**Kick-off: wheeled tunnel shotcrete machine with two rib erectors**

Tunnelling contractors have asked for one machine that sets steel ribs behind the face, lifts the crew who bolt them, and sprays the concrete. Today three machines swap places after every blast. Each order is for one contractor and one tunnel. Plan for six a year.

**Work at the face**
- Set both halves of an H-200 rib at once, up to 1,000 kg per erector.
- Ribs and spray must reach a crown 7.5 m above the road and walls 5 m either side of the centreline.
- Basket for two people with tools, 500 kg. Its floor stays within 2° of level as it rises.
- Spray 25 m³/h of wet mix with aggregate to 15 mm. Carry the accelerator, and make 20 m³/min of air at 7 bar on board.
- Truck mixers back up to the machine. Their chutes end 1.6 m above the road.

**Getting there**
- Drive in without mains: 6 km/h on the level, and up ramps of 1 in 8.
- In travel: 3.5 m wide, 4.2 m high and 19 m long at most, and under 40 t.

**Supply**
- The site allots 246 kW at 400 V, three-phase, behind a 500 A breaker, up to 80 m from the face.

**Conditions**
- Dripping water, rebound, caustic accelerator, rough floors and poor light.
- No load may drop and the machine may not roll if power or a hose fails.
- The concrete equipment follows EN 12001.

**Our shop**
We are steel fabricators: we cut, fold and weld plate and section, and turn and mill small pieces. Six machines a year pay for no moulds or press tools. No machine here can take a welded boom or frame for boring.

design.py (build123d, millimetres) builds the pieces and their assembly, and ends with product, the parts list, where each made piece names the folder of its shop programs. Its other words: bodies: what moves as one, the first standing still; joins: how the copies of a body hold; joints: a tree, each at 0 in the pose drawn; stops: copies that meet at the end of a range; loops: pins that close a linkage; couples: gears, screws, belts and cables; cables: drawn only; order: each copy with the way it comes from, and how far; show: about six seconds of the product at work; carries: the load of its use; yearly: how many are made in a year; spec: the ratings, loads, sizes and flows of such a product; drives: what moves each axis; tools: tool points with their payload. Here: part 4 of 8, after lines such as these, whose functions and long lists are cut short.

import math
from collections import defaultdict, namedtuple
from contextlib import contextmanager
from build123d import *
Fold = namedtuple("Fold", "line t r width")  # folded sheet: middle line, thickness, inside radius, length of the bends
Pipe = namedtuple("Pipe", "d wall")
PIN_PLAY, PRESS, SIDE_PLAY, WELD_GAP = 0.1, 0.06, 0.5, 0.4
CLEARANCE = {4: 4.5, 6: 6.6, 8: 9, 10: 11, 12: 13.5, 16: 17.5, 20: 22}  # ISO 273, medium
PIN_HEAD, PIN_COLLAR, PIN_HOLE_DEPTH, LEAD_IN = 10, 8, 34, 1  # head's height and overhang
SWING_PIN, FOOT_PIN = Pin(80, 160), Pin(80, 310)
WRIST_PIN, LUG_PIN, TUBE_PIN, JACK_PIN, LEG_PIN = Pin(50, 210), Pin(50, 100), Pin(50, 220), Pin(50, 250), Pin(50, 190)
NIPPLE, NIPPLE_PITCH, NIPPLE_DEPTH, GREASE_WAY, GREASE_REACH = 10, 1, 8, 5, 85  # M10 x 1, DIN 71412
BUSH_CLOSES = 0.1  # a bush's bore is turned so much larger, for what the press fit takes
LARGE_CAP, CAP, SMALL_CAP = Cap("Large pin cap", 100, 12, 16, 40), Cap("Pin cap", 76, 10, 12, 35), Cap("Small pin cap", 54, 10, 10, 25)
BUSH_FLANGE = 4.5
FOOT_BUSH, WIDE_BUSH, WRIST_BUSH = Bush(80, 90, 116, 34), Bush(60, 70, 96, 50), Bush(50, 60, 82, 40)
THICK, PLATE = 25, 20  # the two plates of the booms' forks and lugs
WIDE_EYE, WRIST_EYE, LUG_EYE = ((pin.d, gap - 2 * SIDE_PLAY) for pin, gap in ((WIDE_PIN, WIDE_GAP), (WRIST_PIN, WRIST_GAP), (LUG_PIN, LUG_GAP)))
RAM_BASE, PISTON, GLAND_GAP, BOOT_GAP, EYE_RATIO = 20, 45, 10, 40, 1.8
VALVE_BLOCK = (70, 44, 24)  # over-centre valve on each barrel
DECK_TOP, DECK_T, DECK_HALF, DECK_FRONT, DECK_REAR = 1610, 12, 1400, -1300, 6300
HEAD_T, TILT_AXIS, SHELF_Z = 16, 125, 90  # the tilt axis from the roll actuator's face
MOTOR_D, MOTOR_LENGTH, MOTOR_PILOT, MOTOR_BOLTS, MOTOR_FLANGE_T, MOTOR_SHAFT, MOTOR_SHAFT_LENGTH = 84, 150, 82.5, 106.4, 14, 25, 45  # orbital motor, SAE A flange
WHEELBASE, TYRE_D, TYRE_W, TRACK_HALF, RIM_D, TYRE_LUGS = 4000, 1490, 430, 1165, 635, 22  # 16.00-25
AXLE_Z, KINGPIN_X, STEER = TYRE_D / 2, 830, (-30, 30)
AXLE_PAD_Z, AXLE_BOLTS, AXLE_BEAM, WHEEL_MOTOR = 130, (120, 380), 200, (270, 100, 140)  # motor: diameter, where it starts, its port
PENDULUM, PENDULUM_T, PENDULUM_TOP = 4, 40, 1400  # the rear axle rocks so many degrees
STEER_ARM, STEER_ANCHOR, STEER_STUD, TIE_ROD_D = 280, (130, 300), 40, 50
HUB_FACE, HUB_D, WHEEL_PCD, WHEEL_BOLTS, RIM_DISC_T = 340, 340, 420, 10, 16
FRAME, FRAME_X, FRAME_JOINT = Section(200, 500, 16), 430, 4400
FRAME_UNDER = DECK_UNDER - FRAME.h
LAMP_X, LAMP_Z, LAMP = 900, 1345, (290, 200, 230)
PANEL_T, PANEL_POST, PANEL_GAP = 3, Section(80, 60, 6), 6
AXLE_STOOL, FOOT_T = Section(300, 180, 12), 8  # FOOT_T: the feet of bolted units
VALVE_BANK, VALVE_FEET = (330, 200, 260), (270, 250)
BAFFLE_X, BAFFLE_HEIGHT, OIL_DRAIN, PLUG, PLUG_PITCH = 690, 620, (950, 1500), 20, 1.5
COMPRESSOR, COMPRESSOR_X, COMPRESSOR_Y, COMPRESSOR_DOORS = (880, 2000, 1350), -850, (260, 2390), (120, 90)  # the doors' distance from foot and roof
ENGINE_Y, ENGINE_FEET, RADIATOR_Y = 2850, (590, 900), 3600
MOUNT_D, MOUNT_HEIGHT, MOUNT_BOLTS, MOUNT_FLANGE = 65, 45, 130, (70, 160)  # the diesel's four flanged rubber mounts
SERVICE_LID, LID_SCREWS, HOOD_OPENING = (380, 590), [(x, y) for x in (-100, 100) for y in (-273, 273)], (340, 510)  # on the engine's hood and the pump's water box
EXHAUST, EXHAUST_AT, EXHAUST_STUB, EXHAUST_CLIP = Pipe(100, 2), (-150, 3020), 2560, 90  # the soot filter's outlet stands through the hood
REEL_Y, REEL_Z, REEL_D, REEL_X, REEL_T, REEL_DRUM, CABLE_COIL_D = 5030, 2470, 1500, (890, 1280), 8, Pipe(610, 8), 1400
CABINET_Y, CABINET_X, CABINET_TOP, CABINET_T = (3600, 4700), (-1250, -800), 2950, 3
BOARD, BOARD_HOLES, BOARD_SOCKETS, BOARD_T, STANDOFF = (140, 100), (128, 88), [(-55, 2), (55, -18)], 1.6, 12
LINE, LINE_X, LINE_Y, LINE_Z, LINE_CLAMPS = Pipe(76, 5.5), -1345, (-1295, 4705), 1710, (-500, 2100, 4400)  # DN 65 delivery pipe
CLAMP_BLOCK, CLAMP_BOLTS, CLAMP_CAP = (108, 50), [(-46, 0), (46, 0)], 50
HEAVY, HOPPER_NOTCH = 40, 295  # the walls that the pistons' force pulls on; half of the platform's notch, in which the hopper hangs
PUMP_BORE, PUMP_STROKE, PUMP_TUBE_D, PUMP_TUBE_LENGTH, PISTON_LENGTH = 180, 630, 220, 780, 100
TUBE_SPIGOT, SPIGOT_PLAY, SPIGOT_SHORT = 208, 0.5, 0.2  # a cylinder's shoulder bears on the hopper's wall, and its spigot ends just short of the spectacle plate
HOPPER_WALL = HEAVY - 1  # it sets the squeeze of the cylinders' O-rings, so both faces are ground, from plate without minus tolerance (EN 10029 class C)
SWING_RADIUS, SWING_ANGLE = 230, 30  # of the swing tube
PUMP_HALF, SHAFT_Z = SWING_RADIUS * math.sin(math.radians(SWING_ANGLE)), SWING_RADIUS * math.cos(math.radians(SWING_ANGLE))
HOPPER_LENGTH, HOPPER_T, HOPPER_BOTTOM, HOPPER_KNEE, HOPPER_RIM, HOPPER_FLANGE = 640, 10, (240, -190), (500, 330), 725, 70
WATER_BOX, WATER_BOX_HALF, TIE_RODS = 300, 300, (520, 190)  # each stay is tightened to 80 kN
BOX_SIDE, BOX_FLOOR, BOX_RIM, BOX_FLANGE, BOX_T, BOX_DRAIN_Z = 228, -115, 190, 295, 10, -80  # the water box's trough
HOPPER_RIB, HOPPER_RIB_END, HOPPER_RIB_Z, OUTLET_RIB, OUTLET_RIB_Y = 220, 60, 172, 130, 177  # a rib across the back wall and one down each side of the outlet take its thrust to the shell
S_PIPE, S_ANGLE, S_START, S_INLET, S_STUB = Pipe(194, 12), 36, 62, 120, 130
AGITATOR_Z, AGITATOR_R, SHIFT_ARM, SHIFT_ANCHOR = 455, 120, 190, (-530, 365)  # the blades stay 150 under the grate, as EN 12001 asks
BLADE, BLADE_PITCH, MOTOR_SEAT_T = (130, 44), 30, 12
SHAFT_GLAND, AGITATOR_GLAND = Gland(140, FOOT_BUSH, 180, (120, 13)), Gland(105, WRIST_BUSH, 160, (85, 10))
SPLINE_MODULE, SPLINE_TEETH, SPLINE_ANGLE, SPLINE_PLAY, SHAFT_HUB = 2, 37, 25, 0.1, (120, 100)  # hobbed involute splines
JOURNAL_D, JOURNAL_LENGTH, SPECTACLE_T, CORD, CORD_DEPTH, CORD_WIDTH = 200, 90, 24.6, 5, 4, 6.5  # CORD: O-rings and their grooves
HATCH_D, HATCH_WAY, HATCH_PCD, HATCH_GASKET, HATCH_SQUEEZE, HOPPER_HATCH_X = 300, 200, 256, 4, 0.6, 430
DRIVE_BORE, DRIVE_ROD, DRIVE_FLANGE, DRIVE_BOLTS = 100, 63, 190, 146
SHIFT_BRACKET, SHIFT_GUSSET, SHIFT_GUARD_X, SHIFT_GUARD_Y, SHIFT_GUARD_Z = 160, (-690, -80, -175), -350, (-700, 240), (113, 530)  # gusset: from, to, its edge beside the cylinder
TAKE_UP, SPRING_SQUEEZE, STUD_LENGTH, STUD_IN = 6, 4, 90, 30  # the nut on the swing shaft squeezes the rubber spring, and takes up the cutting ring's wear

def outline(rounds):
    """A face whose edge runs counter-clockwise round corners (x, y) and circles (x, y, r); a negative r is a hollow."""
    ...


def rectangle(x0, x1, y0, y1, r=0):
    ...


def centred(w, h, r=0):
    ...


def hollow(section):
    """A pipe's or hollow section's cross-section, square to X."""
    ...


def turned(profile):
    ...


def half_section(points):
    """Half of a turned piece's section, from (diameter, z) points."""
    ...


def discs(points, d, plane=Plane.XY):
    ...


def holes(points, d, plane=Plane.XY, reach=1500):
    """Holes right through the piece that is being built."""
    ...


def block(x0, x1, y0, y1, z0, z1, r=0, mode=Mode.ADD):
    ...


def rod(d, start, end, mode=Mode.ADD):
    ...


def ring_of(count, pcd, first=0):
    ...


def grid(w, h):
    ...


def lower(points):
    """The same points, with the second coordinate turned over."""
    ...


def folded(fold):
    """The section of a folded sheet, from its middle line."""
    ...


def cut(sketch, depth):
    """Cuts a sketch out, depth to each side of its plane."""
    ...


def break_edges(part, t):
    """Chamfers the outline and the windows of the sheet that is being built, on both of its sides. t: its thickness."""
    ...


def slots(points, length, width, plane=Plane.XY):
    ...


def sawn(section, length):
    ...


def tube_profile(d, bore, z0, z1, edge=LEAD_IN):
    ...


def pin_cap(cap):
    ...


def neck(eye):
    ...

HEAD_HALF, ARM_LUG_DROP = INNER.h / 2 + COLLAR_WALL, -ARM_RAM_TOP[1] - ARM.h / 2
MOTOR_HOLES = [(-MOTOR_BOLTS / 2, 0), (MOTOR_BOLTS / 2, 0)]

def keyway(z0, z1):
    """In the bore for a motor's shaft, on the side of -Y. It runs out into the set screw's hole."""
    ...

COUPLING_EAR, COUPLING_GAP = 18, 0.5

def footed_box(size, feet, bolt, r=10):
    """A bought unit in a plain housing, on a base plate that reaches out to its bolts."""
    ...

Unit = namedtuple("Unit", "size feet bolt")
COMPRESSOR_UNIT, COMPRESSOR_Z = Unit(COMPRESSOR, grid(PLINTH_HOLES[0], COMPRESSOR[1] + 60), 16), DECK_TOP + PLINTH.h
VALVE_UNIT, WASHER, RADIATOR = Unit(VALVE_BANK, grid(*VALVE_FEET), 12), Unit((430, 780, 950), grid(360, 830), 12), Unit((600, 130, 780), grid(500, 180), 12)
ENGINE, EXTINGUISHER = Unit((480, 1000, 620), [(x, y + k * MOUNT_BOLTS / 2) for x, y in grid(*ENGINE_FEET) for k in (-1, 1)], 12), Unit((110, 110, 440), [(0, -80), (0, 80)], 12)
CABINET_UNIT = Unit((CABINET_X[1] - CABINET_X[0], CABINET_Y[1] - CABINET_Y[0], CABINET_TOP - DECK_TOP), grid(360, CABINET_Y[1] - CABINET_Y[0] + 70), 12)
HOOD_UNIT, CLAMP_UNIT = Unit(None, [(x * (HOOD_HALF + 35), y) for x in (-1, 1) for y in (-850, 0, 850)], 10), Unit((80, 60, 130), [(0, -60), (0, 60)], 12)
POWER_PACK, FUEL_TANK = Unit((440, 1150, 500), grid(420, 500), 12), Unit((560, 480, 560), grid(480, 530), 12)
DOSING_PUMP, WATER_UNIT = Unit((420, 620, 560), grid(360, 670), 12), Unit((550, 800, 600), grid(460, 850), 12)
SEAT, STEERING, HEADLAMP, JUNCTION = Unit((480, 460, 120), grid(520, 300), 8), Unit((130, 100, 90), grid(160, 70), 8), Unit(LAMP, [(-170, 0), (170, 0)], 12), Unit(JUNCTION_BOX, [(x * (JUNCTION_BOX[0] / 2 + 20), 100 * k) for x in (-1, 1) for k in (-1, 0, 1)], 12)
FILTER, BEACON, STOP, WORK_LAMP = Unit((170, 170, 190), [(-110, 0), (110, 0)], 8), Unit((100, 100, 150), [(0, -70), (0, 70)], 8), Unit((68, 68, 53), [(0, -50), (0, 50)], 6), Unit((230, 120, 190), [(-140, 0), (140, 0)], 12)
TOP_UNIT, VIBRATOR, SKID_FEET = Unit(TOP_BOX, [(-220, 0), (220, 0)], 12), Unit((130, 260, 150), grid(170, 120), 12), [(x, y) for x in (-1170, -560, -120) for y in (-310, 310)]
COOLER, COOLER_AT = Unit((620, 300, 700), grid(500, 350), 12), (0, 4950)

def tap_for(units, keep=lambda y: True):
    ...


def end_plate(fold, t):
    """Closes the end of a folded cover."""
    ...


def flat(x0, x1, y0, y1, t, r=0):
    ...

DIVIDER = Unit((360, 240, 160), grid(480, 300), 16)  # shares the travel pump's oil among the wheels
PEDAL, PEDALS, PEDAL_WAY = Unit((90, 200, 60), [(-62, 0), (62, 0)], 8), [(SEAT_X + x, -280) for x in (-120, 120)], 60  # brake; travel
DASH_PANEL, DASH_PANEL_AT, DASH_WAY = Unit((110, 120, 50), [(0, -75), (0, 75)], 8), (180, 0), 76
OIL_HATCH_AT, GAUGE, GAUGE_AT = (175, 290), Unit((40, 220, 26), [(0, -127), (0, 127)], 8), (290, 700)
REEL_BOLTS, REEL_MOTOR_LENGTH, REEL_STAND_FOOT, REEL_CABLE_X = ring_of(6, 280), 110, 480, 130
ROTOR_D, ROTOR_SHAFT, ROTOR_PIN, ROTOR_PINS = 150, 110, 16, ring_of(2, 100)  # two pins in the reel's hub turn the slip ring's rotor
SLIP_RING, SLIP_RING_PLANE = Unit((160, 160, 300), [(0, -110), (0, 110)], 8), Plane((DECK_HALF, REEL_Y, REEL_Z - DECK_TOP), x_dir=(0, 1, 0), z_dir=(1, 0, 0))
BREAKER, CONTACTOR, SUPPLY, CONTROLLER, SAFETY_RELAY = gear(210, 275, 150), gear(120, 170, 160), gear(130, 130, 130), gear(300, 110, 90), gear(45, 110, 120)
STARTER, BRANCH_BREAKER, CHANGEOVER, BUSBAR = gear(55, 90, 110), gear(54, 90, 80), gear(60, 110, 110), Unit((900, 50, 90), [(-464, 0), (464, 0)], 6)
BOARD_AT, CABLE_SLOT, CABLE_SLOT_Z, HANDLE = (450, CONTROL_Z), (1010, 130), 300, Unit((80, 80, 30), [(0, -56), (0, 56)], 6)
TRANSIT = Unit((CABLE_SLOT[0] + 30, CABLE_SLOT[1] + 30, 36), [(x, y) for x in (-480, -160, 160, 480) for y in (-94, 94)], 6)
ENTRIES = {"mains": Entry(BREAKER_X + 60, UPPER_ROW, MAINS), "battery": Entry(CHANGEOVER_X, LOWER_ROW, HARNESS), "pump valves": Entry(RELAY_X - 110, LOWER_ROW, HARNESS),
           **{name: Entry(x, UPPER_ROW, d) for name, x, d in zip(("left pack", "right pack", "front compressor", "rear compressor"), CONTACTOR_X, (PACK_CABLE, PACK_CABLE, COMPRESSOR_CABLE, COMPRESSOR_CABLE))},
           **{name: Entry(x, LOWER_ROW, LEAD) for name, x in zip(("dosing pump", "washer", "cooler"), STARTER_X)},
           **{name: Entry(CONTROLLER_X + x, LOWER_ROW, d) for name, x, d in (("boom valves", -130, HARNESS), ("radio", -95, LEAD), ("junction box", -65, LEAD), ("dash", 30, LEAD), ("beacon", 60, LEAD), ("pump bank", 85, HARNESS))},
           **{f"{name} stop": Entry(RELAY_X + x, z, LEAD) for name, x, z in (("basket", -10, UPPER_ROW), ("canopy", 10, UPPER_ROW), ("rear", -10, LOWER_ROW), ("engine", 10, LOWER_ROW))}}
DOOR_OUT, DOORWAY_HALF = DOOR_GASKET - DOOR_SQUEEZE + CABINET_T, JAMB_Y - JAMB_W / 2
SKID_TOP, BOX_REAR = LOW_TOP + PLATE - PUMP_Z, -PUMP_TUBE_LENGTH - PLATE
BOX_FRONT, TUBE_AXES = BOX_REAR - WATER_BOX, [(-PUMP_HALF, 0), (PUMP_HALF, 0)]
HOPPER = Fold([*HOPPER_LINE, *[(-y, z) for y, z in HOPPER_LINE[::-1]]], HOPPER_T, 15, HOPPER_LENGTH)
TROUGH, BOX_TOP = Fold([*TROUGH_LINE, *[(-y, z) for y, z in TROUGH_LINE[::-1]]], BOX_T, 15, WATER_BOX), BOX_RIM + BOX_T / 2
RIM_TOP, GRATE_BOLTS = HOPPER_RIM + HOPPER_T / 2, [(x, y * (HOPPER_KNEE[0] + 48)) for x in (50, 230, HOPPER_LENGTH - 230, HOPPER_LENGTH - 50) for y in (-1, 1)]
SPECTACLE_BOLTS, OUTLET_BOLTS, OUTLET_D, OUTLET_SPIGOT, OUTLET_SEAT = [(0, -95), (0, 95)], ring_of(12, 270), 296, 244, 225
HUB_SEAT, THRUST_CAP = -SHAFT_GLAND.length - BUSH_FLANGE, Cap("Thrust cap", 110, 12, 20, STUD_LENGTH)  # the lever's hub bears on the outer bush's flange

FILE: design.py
SHAFT_JOURNAL, ARM_X = (HUB_SEAT + TAKE_UP, 20), 95
SHAFT_ENDS, LEVER_X = (SHAFT_JOURNAL[0] - SHAFT_HUB[1], SHAFT_JOURNAL[1] + SHAFT_HUB[1]), HUB_SEAT - SHAFT_HUB[1] / 2
HATCH_BOLTS, GREASE_AT, HOPPER_STOP_AT = ring_of(6, HATCH_PCD), (225, SHAFT_Z), (-380, 600)
GRATE_SWITCH, GRATE_SWITCH_X, GRATE_SWITCH_NOSE = Unit((40, 40, 56), [(-34, 0), (34, 0)], 6), HOPPER_LENGTH / 2, (18, 38, 60)  # nose: diameter, from the wall, under the rim
GRATE_SWITCH_PLANE = Plane((HOPPER_KNEE[0] + HOPPER_T / 2, RIM_TOP - GRATE_SWITCH_NOSE[2], GRATE_SWITCH_X), x_dir=(0, 0, -1), z_dir=(1, 0, 0))
SHIFT_ROOT, SHIFT_REACH = SHIFT_ANCHOR[0] - ARM_LUG_DROP, LEVER_X - LUG_PIN.grip / 2 - 15
HOPPER_EDGE = [(HOPPER_BOTTOM[0] + 15, HOPPER_BOTTOM[1] - 20), (HOPPER_KNEE[0] + 20, HOPPER_KNEE[1] - 5), (HOPPER_KNEE[0] + 20, RIM_TOP - 130),
               (HOPPER_KNEE[0] + HOPPER_FLANGE, RIM_TOP - 40), (HOPPER_KNEE[0] + HOPPER_FLANGE, RIM_TOP)]
SKID_HALF, SHIFT_GUARD_BOLTS = 390, [(y, SHIFT_GUARD_Z[1] + 32) for y in (-560, -200, 160)]


def make_pump_skid():
    with BuildPart() as skid:
        extrude(rectangle(BOX_FRONT - HEAVY - 70, -HOPPER_WALL, -SKID_HALF, SKID_HALF, 10), PLATE / 2, both=True)
        holes(SKID_FEET, CLEARANCE[16])
    return skid.part

def hopper_half(z):
    """Half the width of the hopper's end walls at the height z."""
    (y0, z0), (y1, z1) = HOPPER_EDGE[:2]
    return min(y1, round(y0 + (y1 - y0) * (z - z0) / (z1 - z0)))


def make_hopper_front():
    """Its shoulders stand over the platform's beams; its ear carries the shift cylinder's gussets and closes their guard."""
    deck, ear, under = SKID_TOP - PLATE, SHIFT_GUARD_Y[0] - 10, SHIFT_GUARD_Z[0] - 13
    foot = [HOPPER_EDGE[0], (hopper_half(deck), deck), (SKID_HALF, deck), (SKID_HALF, under - 40)]
    with BuildPart() as wall:
        extrude(outline([*foot, *HOPPER_EDGE[1:], (-HOPPER_EDGE[-1][0], RIM_TOP), (ear, SHIFT_GUARD_Z[1] + 10), (ear, under), (-hopper_half(under), under), *[(-y, z) for y, z in foot[::-1]]]), HOPPER_WALL / 2, both=True)
        holes(TUBE_AXES, TUBE_SPIGOT + SPIGOT_PLAY)
        holes([(0, SHAFT_Z)], SHAFT_GLAND.d)
        holes([(0, AGITATOR_Z)], AGITATOR_GLAND.d)
        holes(SPECTACLE_BOLTS, CLEARANCE[20])
        holes(grid(*TIE_RODS), 20)
        holes(SHIFT_GUARD_BOLTS, 10)
    return wall.part


def make_hopper_back():
    with BuildPart() as wall:
        extrude(outline([*HOPPER_EDGE, *[(-y, z) for y, z in HOPPER_EDGE[::-1]]]), PLATE / 2, both=True)
        holes([(0, SHAFT_Z)], OUTLET_SPIGOT + 0.5)
        holes([(y, SHAFT_Z + z) for y, z in OUTLET_BOLTS], 12)
        holes([(y, AGITATOR_Z) for y, _ in MOTOR_HOLES], 12)
        holes([(0, AGITATOR_Z)], AGITATOR_GLAND.seal[0])
        holes([GREASE_AT], NIPPLE)
        tap_for([(STOP, HOPPER_STOP_AT)])
    return wall.part


def make_hopper_rib():
    """Spans the back wall from one side of the shell to the other."""
    half, middle = hopper_half(SHAFT_Z + HOPPER_RIB_Z), OUTLET_RIB_Y + 25
    with BuildPart() as rib:
        extrude(outline([(0, -half), (HOPPER_RIB_END, -half), (HOPPER_RIB, -middle), (HOPPER_RIB, middle), (HOPPER_RIB_END, half), (0, half)]), THICK / 2, both=True)
    return rib.part


def make_outlet_rib():
    """From the hopper's rib down to the shell's floor; the outlet's axis is at the origin."""
    top, foot = HOPPER_RIB_Z - THICK / 2, HOPPER_EDGE[0][1] - SHAFT_Z
    with BuildPart() as rib:
        extrude(outline([(0, top), (0, foot), (HOPPER_RIB_END, foot), (OUTLET_RIB, -top - 2 * THICK), (OUTLET_RIB, top)]), THICK / 2, both=True)
    return rib.part


def make_outlet_tie():
    """Closes the frame of ribs below the outlet."""
    return flat(0, OUTLET_RIB, THICK / 2 - OUTLET_RIB_Y, OUTLET_RIB_Y - THICK / 2, THICK)


def make_motor_seat():
    with BuildPart() as seat:
        extrude(centred(150, 120, 20), MOTOR_SEAT_T / 2, both=True)
        holes([(0, 0)], MOTOR_PILOT + 0.5)
        holes(MOTOR_HOLES, 12)
    return seat.part


def hatch_plate(t, way, hole):
    with BuildPart() as plate:
        extrude(discs([(0, 0)], HATCH_D), t)
        holes(HATCH_BOLTS, hole)
        if way:
            holes([(0, 0)], way)
    return plate.part


def make_hatch_ring():
    return hatch_plate(PLATE, HATCH_WAY, 10)


def make_hatch_gasket():
    return hatch_plate(HATCH_GASKET, HATCH_WAY, CLEARANCE[10])


def make_hatch_cover():
    return hatch_plate(FOOT_T, 0, CLEARANCE[10])


def seal_depth(gland):
    return gland.seal[1] + BUSH_FLANGE + 0.5


def gland_profile(gland):
    """The seal is at z = 0, in the hopper's wall."""
    outside, seat, depth = tube_profile(gland.d - WELD_GAP, 0, -gland.length, 0)[1:-1], gland.bush.seat, seal_depth(gland)
    return [(seat, -gland.length), *outside, (gland.seal[0], 0), (gland.seal[0], -depth), (seat, -depth)]


def gland_boss(gland):
    with BuildPart() as boss:
        revolve(half_section(gland_profile(gland)), Axis.Z)
        rod(NIPPLE, (0, 0, -gland.length / 2), (gland.d, 0, -gland.length / 2), Mode.SUBTRACT)
    return boss.part


def make_shaft_boss():
    return gland_boss(SHAFT_GLAND)


def make_agitator_boss():
    return gland_boss(AGITATOR_GLAND)


def make_hopper_shell():
    with BuildPart() as shell:
        extrude(folded(HOPPER), HOPPER.width)
        cut(discs([(y, x) for x, y in GRATE_BOLTS], 10, Plane.XZ.offset(-HOPPER_RIM)), 10)
        cut(discs([(0, HOPPER_HATCH_X)], HATCH_WAY, Plane.XZ.offset(-HOPPER_BOTTOM[1])), 10)
        cut(discs(GRATE_SWITCH.feet, GRATE_SWITCH.bolt, GRATE_SWITCH_PLANE), 10)
        cut(discs([(GRATE_SWITCH_PLANE.origin.X + GRATE_SWITCH_NOSE[1], GRATE_SWITCH_X)], GRATE_SWITCH_NOSE[0] + 8, Plane.XZ.offset(-HOPPER_RIM)), 10)
    return shell.part


VIBRATOR_AT = (140, 0)


def make_hopper_grate():
    half = HOPPER_KNEE[0] + HOPPER_FLANGE
    with BuildPart() as grate:
        extrude(rectangle(5, HOPPER_LENGTH + PLATE, -half, half, 15), DECK_T / 2, both=True)
        cut(slots([(HOPPER_LENGTH / 2, 65 * k) for k in range(-7, 8) if abs(k) > 2], HOPPER_LENGTH - 70, 45), DECK_T)
        cut(slots([(HOPPER_LENGTH / 2 + 120, 65 * k) for k in range(-2, 3)], HOPPER_LENGTH - 310, 45), DECK_T)
        break_edges(grate, DECK_T)
        holes(GRATE_BOLTS, CLEARANCE[10])
        tap_for([(VIBRATOR, VIBRATOR_AT)])
    return grate.part


CYLINDER_RING = 190  # the O-rings against the concrete cylinders' ends
CYLINDER_GROOVE = CYLINDER_RING + 1 + 2 * CORD_WIDTH  # outside; the ring is stretched over its inner wall


def make_spectacle_plate():
    with BuildPart() as plate:
        extrude(outline([(y, 0, 128) for y, _ in TUBE_AXES]), SPECTACLE_T)
        holes(TUBE_AXES, PUMP_BORE)
        holes(SPECTACLE_BOLTS, 20)
        cut(discs(TUBE_AXES, CYLINDER_GROOVE) - discs(TUBE_AXES, CYLINDER_GROOVE - 2 * CORD_WIDTH), CORD_DEPTH)
    return plate.part


def water_box_wall(d):
    with BuildPart() as wall:
        extrude(rectangle(-WATER_BOX_HALF, WATER_BOX_HALF, SKID_TOP, BOX_TOP, 15), PLATE / 2, both=True)
        holes(TUBE_AXES, d)
        holes(grid(*TIE_RODS), CLEARANCE[20])
    return wall.part


def make_water_box_back():
    return water_box_wall(PUMP_BORE + 2)


def make_tube_locator():
    return water_box_wall(TUBE_SPIGOT + SPIGOT_PLAY)


DRIVE_HOLES = grid(DRIVE_BOLTS, DRIVE_BOLTS)


def make_water_box_front():
    with BuildPart() as wall:
        extrude(rectangle(-BOX_SIDE - 17, BOX_SIDE + 17, SKID_TOP, BOX_TOP, 15), HEAVY / 2, both=True)
        holes(TUBE_AXES, DRIVE_ROD + 3)
        holes([(y + a, b) for y, _ in TUBE_AXES for a, b in DRIVE_HOLES], 16)
    return wall.part


def make_water_box_trough():
    with BuildPart() as trough:
        extrude(folded(TROUGH), TROUGH.width)
        cut(discs([(y, WATER_BOX / 2 + x) for x, y in LID_SCREWS], 8, Plane.XZ.offset(-BOX_RIM)), BOX_T)
        cut(discs([(BOX_DRAIN_Z, WATER_BOX / 2)], PLUG, Plane.YZ.offset(-BOX_SIDE)), BOX_T)
    return trough.part


def make_water_box_web():
    """Ties the box's two walls together between the drive cylinders; the water passes through it."""
    with BuildPart() as web:
        extrude(rectangle(0, WATER_BOX, BOX_FLOOR + BOX_T / 2, BOX_RIM), HEAD_T / 2, both=True)
        holes([(WATER_BOX / 2, BOX_FLOOR + 50)], 40)
    return web.part


TUBE_END, TUBE_SHOULDERS = PUMP_TUBE_LENGTH - SPIGOT_SHORT, (PLATE + 2, PUMP_TUBE_LENGTH - HOPPER_WALL)
TUBE_PROFILE = [(PUMP_BORE, 0), (TUBE_SPIGOT - 2 * LEAD_IN, 0), (TUBE_SPIGOT, LEAD_IN), (TUBE_SPIGOT, TUBE_SHOULDERS[0]), (PUMP_TUBE_D, TUBE_SHOULDERS[0]),
                (PUMP_TUBE_D, TUBE_SHOULDERS[1]), (TUBE_SPIGOT, TUBE_SHOULDERS[1]), (TUBE_SPIGOT, TUBE_END - LEAD_IN), (TUBE_SPIGOT - 2 * LEAD_IN, TUBE_END), (PUMP_BORE, TUBE_END)]


def make_concrete_cylinder():
    """The stays clamp it between the water box, at z = 0, and the hopper's wall, on its shoulder."""
    return turned(TUBE_PROFILE)


def make_delivery_pipe():
    return sawn(LINE, LINE_Y[1] - LINE_Y[0])


def make_shift_bracket():
    return flat(SHIFT_REACH, -HOPPER_WALL, SHIFT_ANCHOR[1] - SHIFT_BRACKET / 2, SHIFT_ANCHOR[1] + SHIFT_BRACKET / 2, PLATE)


def make_shift_gusset():
    """One above and one below the bracket: they take the cylinder's force in their own plane, and along the wall to the swing shaft's boss."""
    (start, end, edge), jaw = SHIFT_GUSSET, SHIFT_ROOT + 15
    with BuildPart() as gusset:
        extrude(outline([(-HOPPER_WALL, start), (-HOPPER_WALL, end), (-HOPPER_WALL - 60, end), (edge, SHIFT_ANCHOR[0] + 150), (edge - 25, jaw + 25, -25), (SHIFT_REACH, jaw), (SHIFT_REACH, jaw - 60), (edge, start)]), THICK / 2, both=True)
    return gusset.part


SHIFT_GUARD_ARCH = Fold([(-HOPPER_WALL - 2, SHIFT_GUARD_Z[1]), (SHIFT_GUARD_X, SHIFT_GUARD_Z[1]), (SHIFT_GUARD_X, SHIFT_GUARD_Z[0]), (-HOPPER_WALL - 2, SHIFT_GUARD_Z[0])], PANEL_T, 6, SHIFT_GUARD_Y[1] - SHIFT_GUARD_Y[0])
SHIFT_GUARD = SHIFT_GUARD_ARCH._replace(line=[*[(-HOPPER_WALL - PANEL_T / 2, SHIFT_GUARD_Z[1] + z) for z in (55, 0)], *SHIFT_GUARD_ARCH.line[1:3], (-HOPPER_WALL - 16, SHIFT_GUARD_Z[0])])
SHIFT_HOSE_AT = (LEVER_X, SHIFT_ANCHOR[0] + neck(LUG_EYE) + VALVE_BLOCK[0] / 2)
SHIFT_HOSE_PITCH, SHIFT_HOSE_WAY = 36, (36, 72, 12)  # two DN 19 hoses pass through the guard: wide, long, corner


def make_shift_guard():
    """Closes in the shift lever and its cylinder, as EN 12001 asks."""
    with BuildPart() as guard:
        extrude(folded(SHIFT_GUARD), SHIFT_GUARD.width)
        cut(discs([(z, SHIFT_GUARD_Y[1] - y) for y, z in SHIFT_GUARD_BOLTS], CLEARANCE[10], Plane.YZ.offset(-HOPPER_WALL)), 10)
        cut(Plane.XZ.offset(-SHIFT_GUARD_Z[1]) * Pos(SHIFT_HOSE_AT[0], SHIFT_GUARD_Y[1] - SHIFT_HOSE_AT[1]) * centred(*SHIFT_HOSE_WAY), 10)
    return guard.part


def make_shift_guard_end():
    """A grease gun reaches the two bosses through it."""
    with BuildPart() as end:
        add(end_plate(SHIFT_GUARD_ARCH, PANEL_T))
        holes([(-SHAFT_GLAND.length / 2, SHAFT_Z), (-AGITATOR_GLAND.length / 2, AGITATOR_Z)], 20)
    return end.part


S_MIDDLE = SWING_RADIUS / math.sin(math.radians(S_ANGLE))
S_KNEES = (S_START + S_INLET, S_START + S_INLET + S_MIDDLE * math.cos(math.radians(S_ANGLE)))


def mitred(length, start, end):
    """A length of the swing tube; a mitre's normal leans from +X toward -Y by its angle."""
    with BuildPart() as part:
        extrude(Pos(-100) * hollow(S_PIPE), length + 200)
        split(bisect_by=Plane((0, 0, 0), z_dir=Vector(1, 0, 0).rotate(Axis.Z, -start)), keep=Keep.TOP)
        split(bisect_by=Plane((length, 0, 0), z_dir=Vector(1, 0, 0).rotate(Axis.Z, -end)), keep=Keep.BOTTOM)
    return part.part


def make_swing_tube_end():
    return mitred(S_INLET, 0, -S_ANGLE / 2)


def make_swing_tube_knee():
    return mitred(S_STUB - JOURNAL_LENGTH, 0, -S_ANGLE / 2)


def make_swing_tube_middle():
    return mitred(S_MIDDLE, S_ANGLE / 2, S_ANGLE / 2)


def spline_outline(play):
    """The corners of the splines, each flank in two straight runs; a hub's are larger by play."""
    pitch, angle = SPLINE_MODULE * SPLINE_TEETH / 2, math.radians(SPLINE_ANGLE)
    involute = lambda a: math.tan(a) - a
    half = lambda r: math.pi / 2 / SPLINE_TEETH + involute(angle) - involute(math.acos(pitch * math.cos(angle) / r)) + (play - SPLINE_PLAY) / 2 / r
    flank = [(r + play, half(r)) for r in (pitch - 1.25 * SPLINE_MODULE, pitch, pitch + SPLINE_MODULE)]
    tooth = [(r, -a) for r, a in flank] + flank[::-1]
    return [(r * math.cos(a + k * math.tau / SPLINE_TEETH), r * math.sin(a + k * math.tau / SPLINE_TEETH)) for k in range(SPLINE_TEETH) for r, a in tooth]


SPLINE_D, HUB_BORE, HUB_MOUTH = SPLINE_MODULE * (SPLINE_TEETH + 2), SPLINE_MODULE * (SPLINE_TEETH - 3), 3
HUB_PROFILE = [(HUB_BORE, HUB_MOUTH), *tube_profile(SHAFT_HUB[0] - WELD_GAP, HUB_BORE + 2 * HUB_MOUTH, 0, SHAFT_HUB[1]), (HUB_BORE, SHAFT_HUB[1] - HUB_MOUTH)]


def make_lever_hub():
    """Takes the swing shaft's splines, in the shift lever and in the swing tube's arm."""
    with BuildPart() as hub:
        revolve(half_section(HUB_PROFILE), Axis.Z)
        extrude(outline(spline_outline(SPLINE_PLAY)), SHAFT_HUB[1], mode=Mode.SUBTRACT)
    return hub.part


def make_swing_tube_arm():
    with BuildPart() as arm:
        extrude(outline([(0, 0, 88), (0, -SWING_RADIUS, 128)]), THICK / 2, both=True)
        holes([(0, -SWING_RADIUS)], S_PIPE.d + WELD_GAP)
        holes([(0, 0)], SHAFT_HUB[0])
    return arm.part


def make_shift_lever():
    with BuildPart() as lever:
        extrude(outline([(0, 0, 80), (0, SHIFT_ARM, 50)]), PLATE / 2, both=True)
        holes([(0, SHIFT_ARM)], LUG_PIN.d)
        holes([(0, 0)], SHAFT_HUB[0])
    return lever.part


RUN_OUT_D, RUN_OUT_WIDTH, RUN_OUT_R = 68, 24, 2.5  # a neck for the hob at each end of the journal
RUN_OUTS = (SHAFT_JOURNAL[0] - RUN_OUT_WIDTH / 2, SHAFT_JOURNAL[1] + RUN_OUT_WIDTH / 2)
SPLINE_SPANS = ((SHAFT_ENDS[0], SHAFT_JOURNAL[0] - RUN_OUT_WIDTH + RUN_OUT_R), (SHAFT_JOURNAL[1] + RUN_OUT_WIDTH - RUN_OUT_R, SHAFT_ENDS[1]))


def make_swing_shaft():
    with BuildPart() as shaft:
        rod(FOOT_BUSH.d - PIN_PLAY, (0, 0, SHAFT_JOURNAL[0]), (0, 0, SHAFT_JOURNAL[1]))
        rod(SPLINE_D, (0, 0, SPLINE_SPANS[0][1]), (0, 0, SPLINE_SPANS[1][0]))
        for z0, z1 in SPLINE_SPANS:
            extrude(Plane.XY.offset(z0) * outline(spline_outline(0)), z1 - z0, dir=(0, 0, 1))
        with BuildSketch(Plane.XZ), Locations([((RUN_OUT_D + RUN_OUT_WIDTH) / 2, z) for z in RUN_OUTS]):
            RectangleRounded(RUN_OUT_WIDTH, RUN_OUT_WIDTH, RUN_OUT_R)
        revolve(axis=Axis.Z, mode=Mode.SUBTRACT)
        for z, way, cap in zip(SHAFT_ENDS, (1, -1), (THRUST_CAP, LARGE_CAP)):
            rod(cap.bolt, (0, 0, z), (0, 0, z + way * PIN_HOLE_DEPTH), Mode.SUBTRACT)
    return shaft.part


def make_thrust_cap():
    return pin_cap(THRUST_CAP)


S_BORE, RING_BORE, RING_D, RING_LENGTH = S_PIPE.d - 2 * S_PIPE.wall, S_PIPE.d + 0.2, 236, 60
RING_SHOULDER = 22  # the rubber spring lies in the ring's bore, between this shoulder and the tube's end, and seals there
RING_LAND, RING_LAND_LENGTH = 204, 14  # so narrow that the concrete's pressure behind the ring closes it
CUTTING_RING_PROFILE = [(S_BORE, 0), (RING_LAND, 0), (RING_LAND, RING_LAND_LENGTH), (RING_D - 2, RING_LAND_LENGTH), (RING_D, RING_LAND_LENGTH + 1),
                        (RING_D, RING_LENGTH - 1), (RING_D - 2, RING_LENGTH), (RING_BORE, RING_LENGTH), (RING_BORE, RING_SHOULDER), (S_BORE, RING_SHOULDER)]
JOURNAL_X = S_KNEES[1] + S_STUB - JOURNAL_LENGTH
JOURNAL_PROFILE = [(S_BORE, 0), (JOURNAL_D - 2, 0), (JOURNAL_D, 1), (JOURNAL_D, JOURNAL_LENGTH - 2), (JOURNAL_D - 4, JOURNAL_LENGTH), (S_BORE, JOURNAL_LENGTH)]
OUTLET_REACH, OUTLET_LIP, OUTLET_BUSH_LENGTH, OUTLET_SEAL_T, OUTLET_GREASE = -110, 8, 46, 19, -80  # from the back wall's outside
OUTLET_PROFILE = [(JOURNAL_D + 2, OUTLET_REACH), (OUTLET_SPIGOT - 2, OUTLET_REACH), (OUTLET_SPIGOT, OUTLET_REACH + 1), (OUTLET_SPIGOT, 0), (OUTLET_D, 0), (OUTLET_D, PLATE - 1), (OUTLET_D - 2, PLATE),
                  (OUTLET_SEAT + 2, PLATE), (OUTLET_SEAT, PLATE - 2), (OUTLET_SEAT, OUTLET_REACH + OUTLET_LIP), (JOURNAL_D + 2, OUTLET_REACH + OUTLET_LIP)]
OUTLET_BUSH_PROFILE = tube_profile(OUTLET_SEAT + PRESS, JOURNAL_D + 0.4, 0, OUTLET_BUSH_LENGTH)
MOTOR_FACE = HOPPER_LENGTH + PLATE + MOTOR_SEAT_T
AGITATOR_ENDS, AGITATOR_SLEEVE = (-AGITATOR_GLAND.length - BUSH_FLANGE, MOTOR_FACE - 8), Pipe(76, IN / 2)
AGITATOR_SCREW_X, AGITATOR_SPAN, AGITATOR_SEAT = HOPPER_LENGTH - 8, (1, HOPPER_LENGTH - 20), 42


def make_cutting_ring():
    return turned(CUTTING_RING_PROFILE)


def make_outlet_journal():
    return turned(JOURNAL_PROFILE)


def make_outlet_bush():
    z = OUTLET_GREASE - OUTLET_REACH - OUTLET_LIP
    with BuildPart() as bush:
        revolve(half_section(OUTLET_BUSH_PROFILE), Axis.Z)
        rod(8, (0, 0, z), (OUTLET_SEAT, 0, z), Mode.SUBTRACT)
    return bush.part


def make_outlet_housing():
    with BuildPart() as housing:
        revolve(half_section(OUTLET_PROFILE), Axis.Z)
        rod(8, (0, 0, OUTLET_GREASE), (OUTLET_D, 0, OUTLET_GREASE), Mode.SUBTRACT)
        holes(OUTLET_BOLTS, CLEARANCE[12])
    return housing.part


def make_agitator_shaft():
    with BuildPart() as shaft:
        revolve(half_section(tube_profile(WRIST_BUSH.d - PIN_PLAY, 0, *AGITATOR_ENDS)), Axis.Z)
        rod(MOTOR_SHAFT, (0, 0, AGITATOR_ENDS[1]), (0, 0, AGITATOR_ENDS[1] - AGITATOR_SEAT), Mode.SUBTRACT)
        rod(8, (0, 0, AGITATOR_SCREW_X), (0, -40, AGITATOR_SCREW_X), Mode.SUBTRACT)
        keyway(AGITATOR_SCREW_X - 4, AGITATOR_ENDS[1])
        holes([(0, z) for z in AGITATOR_BOLTS], 12.2, Plane.XZ)
    return shaft.part


AGITATOR_BOLTS, PADDLES, PADDLE_R = (190, 430), (100, 310, 520), AGITATOR_R - BLADE[1] - 6


def make_agitator_sleeve():
    with BuildPart() as sleeve:
        extrude(Pos(AGITATOR_SPAN[0]) * hollow(AGITATOR_SLEEVE), AGITATOR_SPAN[1] - AGITATOR_SPAN[0])
        for d, side in ((12.2, 1), (12, -1)):  # each bolt goes through the shaft, into the far wall
            cut(discs([(x, 0) for x in AGITATOR_BOLTS], d, Plane.XY.offset(side * AGITATOR_SLEEVE.d / 2)), 20)
    return sleeve.part


def make_paddle():
    with BuildPart() as paddle:
        extrude(outline([(-PADDLE_R, 25), (-PADDLE_R, -25), (0, 0, 58), (PADDLE_R, -25), (PADDLE_R, 25), (0, 0, 58)]), PLATE / 2, both=True)
        holes([(0, 0)], AGITATOR_SLEEVE.d + WELD_GAP)
    return paddle.part


def make_paddle_blade():
    return flat(-BLADE[0] / 2, BLADE[0] / 2, 0, BLADE[1], DECK_T)


# ================================================================ bought: running gear
def axle_beam():
    """X runs across the machine; the steering cylinder lies on the side of +Y."""
    half = KINGPIN_X - 110
    with BuildPart() as axle:
        extrude(Plane.YZ * centred(AXLE_BEAM, AXLE_BEAM, 30), half, both=True)
        for side in (-1, 1):
            block(*sorted((side * (half - 60), side * half)), -80, 80, -160, 160)
            for z in (-160, 110):  # the yoke's ears and the kingpin
                extrude(Plane.XY.offset(z) * outline([(side * (half - 10), side * -80), (side * KINGPIN_X, 0, 70), (side * (half - 10), side * 80)]), 50, dir=(0, 0, 1))
            rod(59.9, (side * KINGPIN_X, 0, -120), (side * KINGPIN_X, 0, 120))
        extrude(outline([(STEER_ANCHOR[0] + 50, 90), (STEER_ANCHOR[0] + 220, 90), (*STEER_ANCHOR, 36)]), -40, dir=(0, 0, 1))
        stud(*STEER_ANCHOR)
    return axle.part


def make_axle_housing():
    with BuildPart() as axle:
        add(axle_beam())
        for x in (-FRAME_X, FRAME_X):
            block(x - 100, x + 100, -220, 220, AXLE_BEAM / 2, AXLE_PAD_Z, 20)
            holes([(x + a, b) for a, b in grid(*AXLE_BOLTS)], CLEARANCE[20])
    return axle.part


def make_pendulum_axle_housing():
    """Its pads meet the stools at the ends of its swing."""
    angle, half = math.radians(PENDULUM), FOOT_PIN.grip / 2 - PENDULUM_T - SIDE_PLAY
    top = (AXLE_PAD_Z + THICK) * math.cos(angle) - (FRAME_X + AXLE_STOOL.h / 2) * math.sin(angle)
    with BuildPart() as axle:
        add(axle_beam())
        for x in (-FRAME_X, FRAME_X):
            block(x - 100, x + 110, -70, 70, AXLE_BEAM / 2, top)
        rod(170, (0, -half, 0), (0, half, 0))
        holes([(0, 0)], FOOT_PIN.d + BUSH_CLOSES, Plane.XZ)
    return axle.part


STUD_NECK, STEER_EYE_Z = 30, 50.5


def stud(x, y):
    rod(STEER_STUD + 14, (x, y, -1), (x, y, STUD_NECK))
    rod(STEER_STUD - PIN_PLAY, (x, y, 0), (x, y, STUD_NECK + 41))
    rod(STEER_STUD + 14, (x, y, STUD_NECK + 41), (x, y, STUD_NECK + 53))


def make_steering_knuckle():
    with BuildPart() as knuckle:
        rod(140, (0, 0, -109.5), (0, 0, 109.5))
        rod(200, (40, 0, 0), (HUB_FACE - 150, 0, 0))
        rod(WHEEL_MOTOR[0], (WHEEL_MOTOR[1], 0, 0), (HUB_FACE - 150, 0, 0))
        rod(160, (40, 0, 0), (HUB_FACE + 30, 0, 0))
        rod(180, (HUB_FACE, 0, 0), (HUB_FACE + 30, 0, 0))
        extrude(outline([(0, -STEER_ARM, 36), (0, 0, 50), (0, STEER_ARM, 36), (0, 0, 50)]), -40, dir=(0, 0, 1))
        for y in (-STEER_ARM, STEER_ARM):
            stud(0, y)
        holes([(0, 0)], 60)
    return knuckle.part


def make_wheel_hub():
    """Z is the wheel's axis, from the kingpin outward; the cap holds the brake."""
    z = HUB_FACE
    with BuildPart() as hub:
        revolve(half_section([(160.2, z - 149.9), (HUB_D + 40, z - 149.9), (HUB_D + 40, z - 30), (WHEEL_PCD + 60, z - 30), (WHEEL_PCD + 60, z), (HUB_D, z), (HUB_D, z + 130), (HUB_D - 50, z + 160),
                              (0, z + 160), (0, z + 30.1), (180.2, z + 30.1), (180.2, z - 0.1), (160.2, z - 0.1)]), Axis.Z)
        cut(discs(WHEEL_HOLES, 20, Plane.XY.offset(z)), 30)
    return hub.part


WHEEL_HOLES, DISC_Z, BEAD_HALF, RIM_FLANGE = ring_of(WHEEL_BOLTS, WHEEL_PCD), HUB_FACE + KINGPIN_X - TRACK_HALF, 143, 735


def make_tie_rod():
    with BuildPart() as bar:
        rod(36, (-KINGPIN_X + 25, 0, 0), (KINGPIN_X - 25, 0, 0))
        rod(TIE_ROD_D, (-KINGPIN_X + 60, 0, 0), (KINGPIN_X - 60, 0, 0))
        for x in (-KINGPIN_X, KINGPIN_X):
            rod(STEER_STUD * EYE_RATIO, (x, 0, -20), (x, 0, 20))
            holes([(x, 0)], STEER_STUD)
    return bar.part


def make_rim():
    d, w, t = RIM_D, BEAD_HALF, 14
    with BuildPart() as rim:
        revolve(half_section([(HUB_D + 1, DISC_Z), (d - 2 * t, DISC_Z), (d - 2 * t, -w - t), (RIM_FLANGE, -w - t), (RIM_FLANGE, -w), (d, -w), (d, w), (RIM_FLANGE, w), (RIM_FLANGE, w + t),
                              (d - 2 * t, w + t), (d - 2 * t, DISC_Z + RIM_DISC_T), (HUB_D + 1, DISC_Z + RIM_DISC_T)]), Axis.Z)
        holes(WHEEL_HOLES, CLEARANCE[20])
    return rim.part


def make_tyre():
    w = TYRE_W / 2
    skin = [(RIM_D - 0.2, BEAD_HALF), (RIM_FLANGE + 6, BEAD_HALF), (RIM_FLANGE + 70, w - 30), (1000, w), (1230, w), (TYRE_D - 110, w - 18), (TYRE_D - 30, w - 50), (TYRE_D, w - 130)]
    air = [(RIM_D - 0.2, BEAD_HALF - 45), (1000, w - 45), (1250, w - 55), (TYRE_D - 150, w - 110)]
    with BuildPart() as tyre:
        revolve(half_section([*lower(skin), *skin[::-1], *air, *lower(air)[::-1]]), Axis.Z)
        for side in (-1, 1):  # grooves between the lugs, staggered
            groove = Plane.XZ * outline([(TYRE_D / 2 - 38, 25), (TYRE_D / 2 + 10, 25), (TYRE_D / 2 + 10, w + 5), (TYRE_D / 2 - 135, w + 5), (TYRE_D / 2 - 62, w - 55)])
            extrude([(Rot(0, 0, 360 * (k + side / 4) / TYRE_LUGS) * Rot(90 - 90 * side, 0, 0) * groove).face() for k in range(TYRE_LUGS)], 34, both=True, mode=Mode.SUBTRACT)
    return tyre.part


def make_flow_divider():
    return plain_unit(DIVIDER)


# ================================================================ bought: power and supply
def make_diesel_engine():
    """Its rubber mounts stand at z = 0; the hydraulic pumps are on its front."""
    w, length, h = ENGINE.size
    with BuildPart() as engine:
        extrude(Plane.XZ * outline([(-150, -430), (150, -430), (w / 2, -150), (w / 2, 300), (160, 340), (160, h - 40), (120, h), (-120, h), (-160, h - 40), (-160, 340), (-w / 2, 300), (-w / 2, -150)]), length / 2, both=True)
        for y in (-ENGINE_FEET[1] / 2, ENGINE_FEET[1] / 2):
            block(-320, 320, y - 45, y + 45, FOOT_T + MOUNT_HEIGHT, 2 * FOOT_T + MOUNT_HEIGHT)
        for x, y in grid(*ENGINE_FEET):
            rod(MOUNT_D, (x, y, FOOT_T), (x, y, FOOT_T + MOUNT_HEIGHT))
            block(x - MOUNT_FLANGE[0] / 2, x + MOUNT_FLANGE[0] / 2, y - MOUNT_FLANGE[1] / 2, y + MOUNT_FLANGE[1] / 2, 0, FOOT_T, 20)
        rod(440, (0, -length / 2 + 1, -170), (0, -length / 2 - 110, -170))
        rod(230, (0, -length / 2, -170), (0, -length / 2 - 380, -170))
        rod(200, (-150, -450, h + 60), (-150, 250, h + 60))  # soot filter
        x, y = EXHAUST_AT[0], EXHAUST_AT[1] - ENGINE_Y
        rod(EXHAUST.d, (x, y, h + 60), (x, y, EXHAUST_STUB - DECK_TOP))
        rod(EXHAUST.d - 2 * EXHAUST.wall, (x, y, h + 60), (x, y, EXHAUST_STUB - DECK_TOP), Mode.SUBTRACT)
        rod(170, (140, -450, h + 40), (140, 0, h + 40))  # air cleaner
        rod(420, (0, length / 2 - 1, 330), (0, length / 2 + 90, 330))  # fan
        holes(ENGINE.feet, CLEARANCE[ENGINE.bolt])
    return engine.part


def make_compressor():
    w, length, h = COMPRESSOR
    with BuildPart() as unit:
        add(footed_box(*COMPRESSOR_UNIT, r=30))
        for side in (-1, 1):
            for y in (-length / 4, length / 4):  # doors, with louvres in their upper half
                cut(Plane.YZ.offset(side * w / 2) * rectangle(y - 440, y + 440, COMPRESSOR_DOORS[0], h - COMPRESSOR_DOORS[1]), 6)
                for k in range(4):
                    cut(Plane.YZ.offset(side * w / 2) * rectangle(y - 340, y + 340, 750 + 110 * k, 800 + 110 * k), 25)
        rod(560, (0, 400, h - 1), (0, 400, h + 40))
    return unit.part


def make_power_pack():
    """A foot-mounted motor, its bell housing and a piston pump."""
    w, length, h = POWER_PACK.size
    z = 230
    with BuildPart() as pack:
        extrude(centred(w + 20, 560, 10), FOOT_T)
        block(-130, 130, -230, 230, 0, z)
        rod(380, (0, -length / 2 + 150, z), (0, 260, z))
        rod(290, (0, 0, z), (0, 400, z))
        block(-100, 100, 390, length / 2 + 60, z - 100, z + 110, 20)
        block(-90, 90, -120, 80, z, h, 15)
        holes(POWER_PACK.feet, CLEARANCE[POWER_PACK.bolt])
    return pack.part


def unit_with_cap(unit, r, d, height):
    with BuildPart() as part:
        add(footed_box(*unit, r=r))
        rod(d, (0, 0, unit.size[2] - 1), (0, 0, unit.size[2] + height))
    return part.part


def plain_unit(unit):
    return footed_box(*unit, r=6)


def make_fuel_tank():
    return unit_with_cap(FUEL_TANK, 40, 80, 40)


def make_water_tank():
    return unit_with_cap(WATER_UNIT, 60, 200, 40)

def make_washer():
    return unit_with_cap(WASHER, 40, 160, 60)


def make_return_filter():
    return unit_with_cap(FILTER, 84, 120, 20)


def make_beacon():
    return unit_with_cap(BEACON, 49, 70, 20)


def make_extinguisher():
    return unit_with_cap(EXTINGUISHER, 54, 40, 90)


def make_stop_button():
    return unit_with_cap(STOP, 5, 40, 36)


def make_radiator():
    return unit_with_cap(RADIATOR, 20, 60, 30)


def make_oil_cooler():
    """Its fan looks to the front."""
    _, depth, h = COOLER.size
    with BuildPart() as cooler:
        add(footed_box(*COOLER))
        rod(440, (0, 0, h / 2 + 30), (0, -depth / 2 - 70, h / 2 + 30))
        for k in range(7):
            cut(Plane.XZ.offset(-depth / 2) * rectangle(-250, 250, 200 + 66 * k, 240 + 66 * k), 20)
    return cooler.part


def make_level_gauge():
    return plain_unit(GAUGE)


def make_drain_plug():
    with BuildPart() as plug:
        with BuildSketch():
            RegularPolygon(9.5, 6, major_radius=False)
        extrude(amount=12)
        revolve(half_section([(0, -14), (PLUG, -14), (PLUG, 0), (25, 0), (25, 4), (0, 4)]), Axis.Z)
    return plug.part


def make_battery_box():
    return plain_unit(FUEL_TANK)


def make_junction_box():
    return plain_unit(JUNCTION)


def make_radio_receiver_box():
    return plain_unit(TOP_UNIT)


def make_main_breaker():
    return plain_unit(BREAKER)


def make_contactor():
    return plain_unit(CONTACTOR)


def make_power_supply():
    return plain_unit(SUPPLY)


def make_controller():
    return plain_unit(CONTROLLER)


def make_safety_relay():
    return plain_unit(SAFETY_RELAY)


def make_small_starter():
    return plain_unit(STARTER)


def make_busbar():
    return plain_unit(BUSBAR)


def make_branch_breaker():
    return plain_unit(BRANCH_BREAKER)


def make_changeover():
    return plain_unit(CHANGEOVER)


def make_cable_transit():
    """Seals and grips each cable. It looks away from the cabinet, so its X runs the other way."""
    with BuildPart() as transit:
        add(plain_unit(TRANSIT))
        for entry in ENTRIES.values():
            holes([(-entry.x, entry.z - CABLE_SLOT_Z)], entry.d + 0.5)
    return transit.part


def make_breaker_handle():
    """Its shaft reaches through the door to the main breaker."""
    with BuildPart() as handle:
        add(plain_unit(HANDLE))
        block(-20, 130, -13, 13, HANDLE.size[2] - 1, HANDLE.size[2] + 26, 10)
        block(-6, 6, -6, 6, BREAKER.size[2] + CABINET_T / 2 - CABINET_UNIT.size[0] - DOOR_OUT, 0)
    return handle.part


def make_valve_bank():
    with BuildPart() as bank:
        add(footed_box(*VALVE_UNIT))
        for k in range(1, 8):
            x = VALVE_BANK[0] * (k / 8 - 0.5)
            block(x - 2, x + 2, -120, 120, 120, 300, mode=Mode.SUBTRACT)
    return bank.part


def make_dosing_pump():
    w, length, h = DOSING_PUMP.size
    with BuildPart() as pump:
        add(footed_box((w, length, 60), DOSING_PUMP.feet, DOSING_PUMP.bolt))
        rod(480, (40, 0, h - 270), (w / 2, 0, h - 270))
        block(-w / 2, 60, -110, 110, 50, h - 170, 20)
        rod(180, (-100, 0, h - 180), (-100, 0, h + 150))
    return pump.part


def make_vibrator():
    with BuildPart() as vibrator:
        add(footed_box((110, 160, 70), VIBRATOR.feet, VIBRATOR.bolt))
        rod(VIBRATOR.size[0], (0, -VIBRATOR.size[1] / 2, 85), (0, VIBRATOR.size[1] / 2, 85))
    return vibrator.part


def lamp_housing(unit, lift):
    """Shines toward -Y."""
    w, depth, h = unit.size
    with BuildPart() as lamp:
        add(footed_box((w - 60, 60, lift + 10), unit.feet, unit.bolt))
        extrude(Plane.XZ * rectangle(-w / 2, w / 2, lift, lift + h, 20), depth / 2, both=True)
        rod(LENS_D, (0, -depth / 2, lift + h / 2), (0, 20 - depth / 2, lift + h / 2), Mode.SUBTRACT)
    return lamp.part


LENS_D, HEADLAMP_LIFT, WORK_LAMP_LIFT = 130, LAMP_Z - FRAME_UNDER - LAMP[2] / 2, 150


def make_headlamp():
    return lamp_housing(HEADLAMP, HEADLAMP_LIFT)


def make_work_lamp():
    return lamp_housing(WORK_LAMP, WORK_LAMP_LIFT)


def make_lamp_lens():
    return turned([(0, 0), (LENS_D + PRESS, 0), (LENS_D + PRESS, 20), (LENS_D - 30, 32), (0, 36)])


def make_cable_coil():
    return turned(tube_profile(CABLE_COIL_D, REEL_DRUM.d + 0.2, 0, REEL_X[1] - REEL_X[0] - 2 * REEL_T - 24, 30))


def make_rubber_spring():
    return turned(tube_profile(RING_BORE + 0.4, S_BORE + 2, 0, S_START - SPECTACLE_T - RING_SHOULDER + SPRING_SQUEEZE))


def make_seat():
    w, depth, h = SEAT.size
    with BuildPart() as seat:
        add(footed_box(*SEAT, r=50))
        extrude(Plane.YZ * outline([(depth / 2 - 100, h - 10), (depth / 2, h - 10), (depth / 2 + 20, 520, 45)]), w / 2 - 20, both=True)
    return seat.part


def make_steering_unit():
    with BuildPart() as unit:
        add(footed_box(*STEERING))
        rod(50, (0, 0, 0), (0, 0, 296))
        revolve(Plane.XZ * outline([(168, 283, 8), (182, 283, 8), (182, 297, 8), (168, 297, 8)]), Axis.Z)
        for angle in (90, 210, 330):
            extrude(Pos(0, 0, 285) * Rot(0, 0, angle) * rectangle(10, 172, -14, 14), 10)
    return unit.part


def make_pedal_valve():
    w, length, h = PEDAL.size
    with BuildPart() as pedal:
        add(footed_box(*PEDAL))
        extrude(Plane.YZ * outline([(-30, h - 1), (30, h - 1), (length / 2, h + 10), (length / 2, h + 22), (-length / 2, h + 112), (-length / 2, h + 100), (-30, h + 68)]), w / 2 - 5, both=True)
    return pedal.part


def make_dash_panel():
    return unit_with_cap(DASH_PANEL, 8, 30, 20)


def make_wheel_chock():
    with BuildPart() as chock:
        extrude(Plane.YZ * outline([(-60, 0), (280, 0), (280, 30), (330, 380, -300), (0, 330), (-60, 330)]), 85, both=True)
    return chock.part


def make_pipe_clamp():
    height = LINE_Z - DECK_TOP
    with BuildPart() as clamp:
        add(footed_box((*CLAMP_BLOCK, height - COUPLING_GAP), CLAMP_UNIT.feet, CLAMP_UNIT.bolt, r=4))
        holes([(0, height)], LINE.d, Plane.XZ)
        cut(discs(CLAMP_BOLTS, 8, Plane.XY.offset(height)), 20)
    return clamp.part


def make_pipe_clamp_cap():
    with BuildPart() as cap:
        extrude(Plane.XY.offset(COUPLING_GAP) * centred(*CLAMP_BLOCK, 4), CLAMP_CAP - COUPLING_GAP)
        holes([(0, 0)], LINE.d, Plane.XZ)
        holes(CLAMP_BOLTS, CLEARANCE[8])
    return cap.part


def make_reel_motor_case():
    with BuildPart() as case:
        revolve(half_section([(0, -170), (84, -170), (84, 0), (330, 0), (330, 24), (230, 24), (230, 79.9), (120, 79.9), (120, 40), (140.2, 40), (140.2, 25), (0, 25)]), Axis.Z)
        cut(discs(REEL_BOLTS, 16), 24)
    return case.part


def make_reel_motor_hub():
    with BuildPart() as hub:
        revolve(half_section([(0, 25.1), (140, 25.1), (140, 39.9), (119.8, 39.9), (119.8, 80), (330, 80), (330, REEL_MOTOR_LENGTH), (0, REEL_MOTOR_LENGTH)]), Axis.Z)
        cut(discs(REEL_BOLTS, 16, Plane.XY.offset(REEL_MOTOR_LENGTH)), 30)
    return hub.part


def make_slip_ring():
    with BuildPart() as ring:
        extrude(outline([(0, -110, 22), (0, 0, 90), (0, 110, 22), (0, 0, 90)]), FOOT_T)
        rod(SLIP_RING.size[0], (0, 0, 0), (0, 0, -SLIP_RING.size[2]))
        holes(SLIP_RING.feet, CLEARANCE[SLIP_RING.bolt])
        rod(ROTOR_SHAFT + 0.2, (0, 0, -30), (0, 0, -SLIP_RING.size[2]), Mode.SUBTRACT)
        rod(ROTOR_SHAFT + 20.2, (0, 0, -30), (0, 0, 30 - SLIP_RING.size[2]), Mode.SUBTRACT)
    return ring.part


def make_slip_ring_rotor():
    """Its rings run in the case; the cable ends in its terminal box, which stands on the reel's hub."""
    case, hub = -SLIP_RING.size[2], REEL_X[0] + PLATE - DECK_HALF
    with BuildPart() as rotor:
        revolve(half_section([(0, hub), (ROTOR_D, hub), (ROTOR_D, case - 5), (ROTOR_SHAFT, case - 5), (ROTOR_SHAFT, case + 30.1), (ROTOR_SHAFT + 20, case + 30.1), (ROTOR_SHAFT + 20, -30.1), (0, -30.1)]), Axis.Z)
        extrude(discs(ROTOR_PINS, ROTOR_PIN, Plane.XY.offset(hub)), 2 - PLATE)
    return rotor.part


def make_standoff():
    with BuildPart() as standoff:
        with BuildSketch():
            RegularPolygon(3.5, 6, major_radius=False)
        extrude(amount=STANDOFF)
        rod(4, (0, 0, 0), (0, 0, -6))
        rod(4, (0, 0, STANDOFF), (0, 0, STANDOFF - 8), Mode.SUBTRACT)
    return standoff.part


# ================================================================ bought for the concrete pump
DRIVE_CHAMBER, DRIVE_REACH = -60 - PUMP_STROKE - PISTON, 10 - PUMP_TUBE_LENGTH - BOX_FRONT + HEAVY
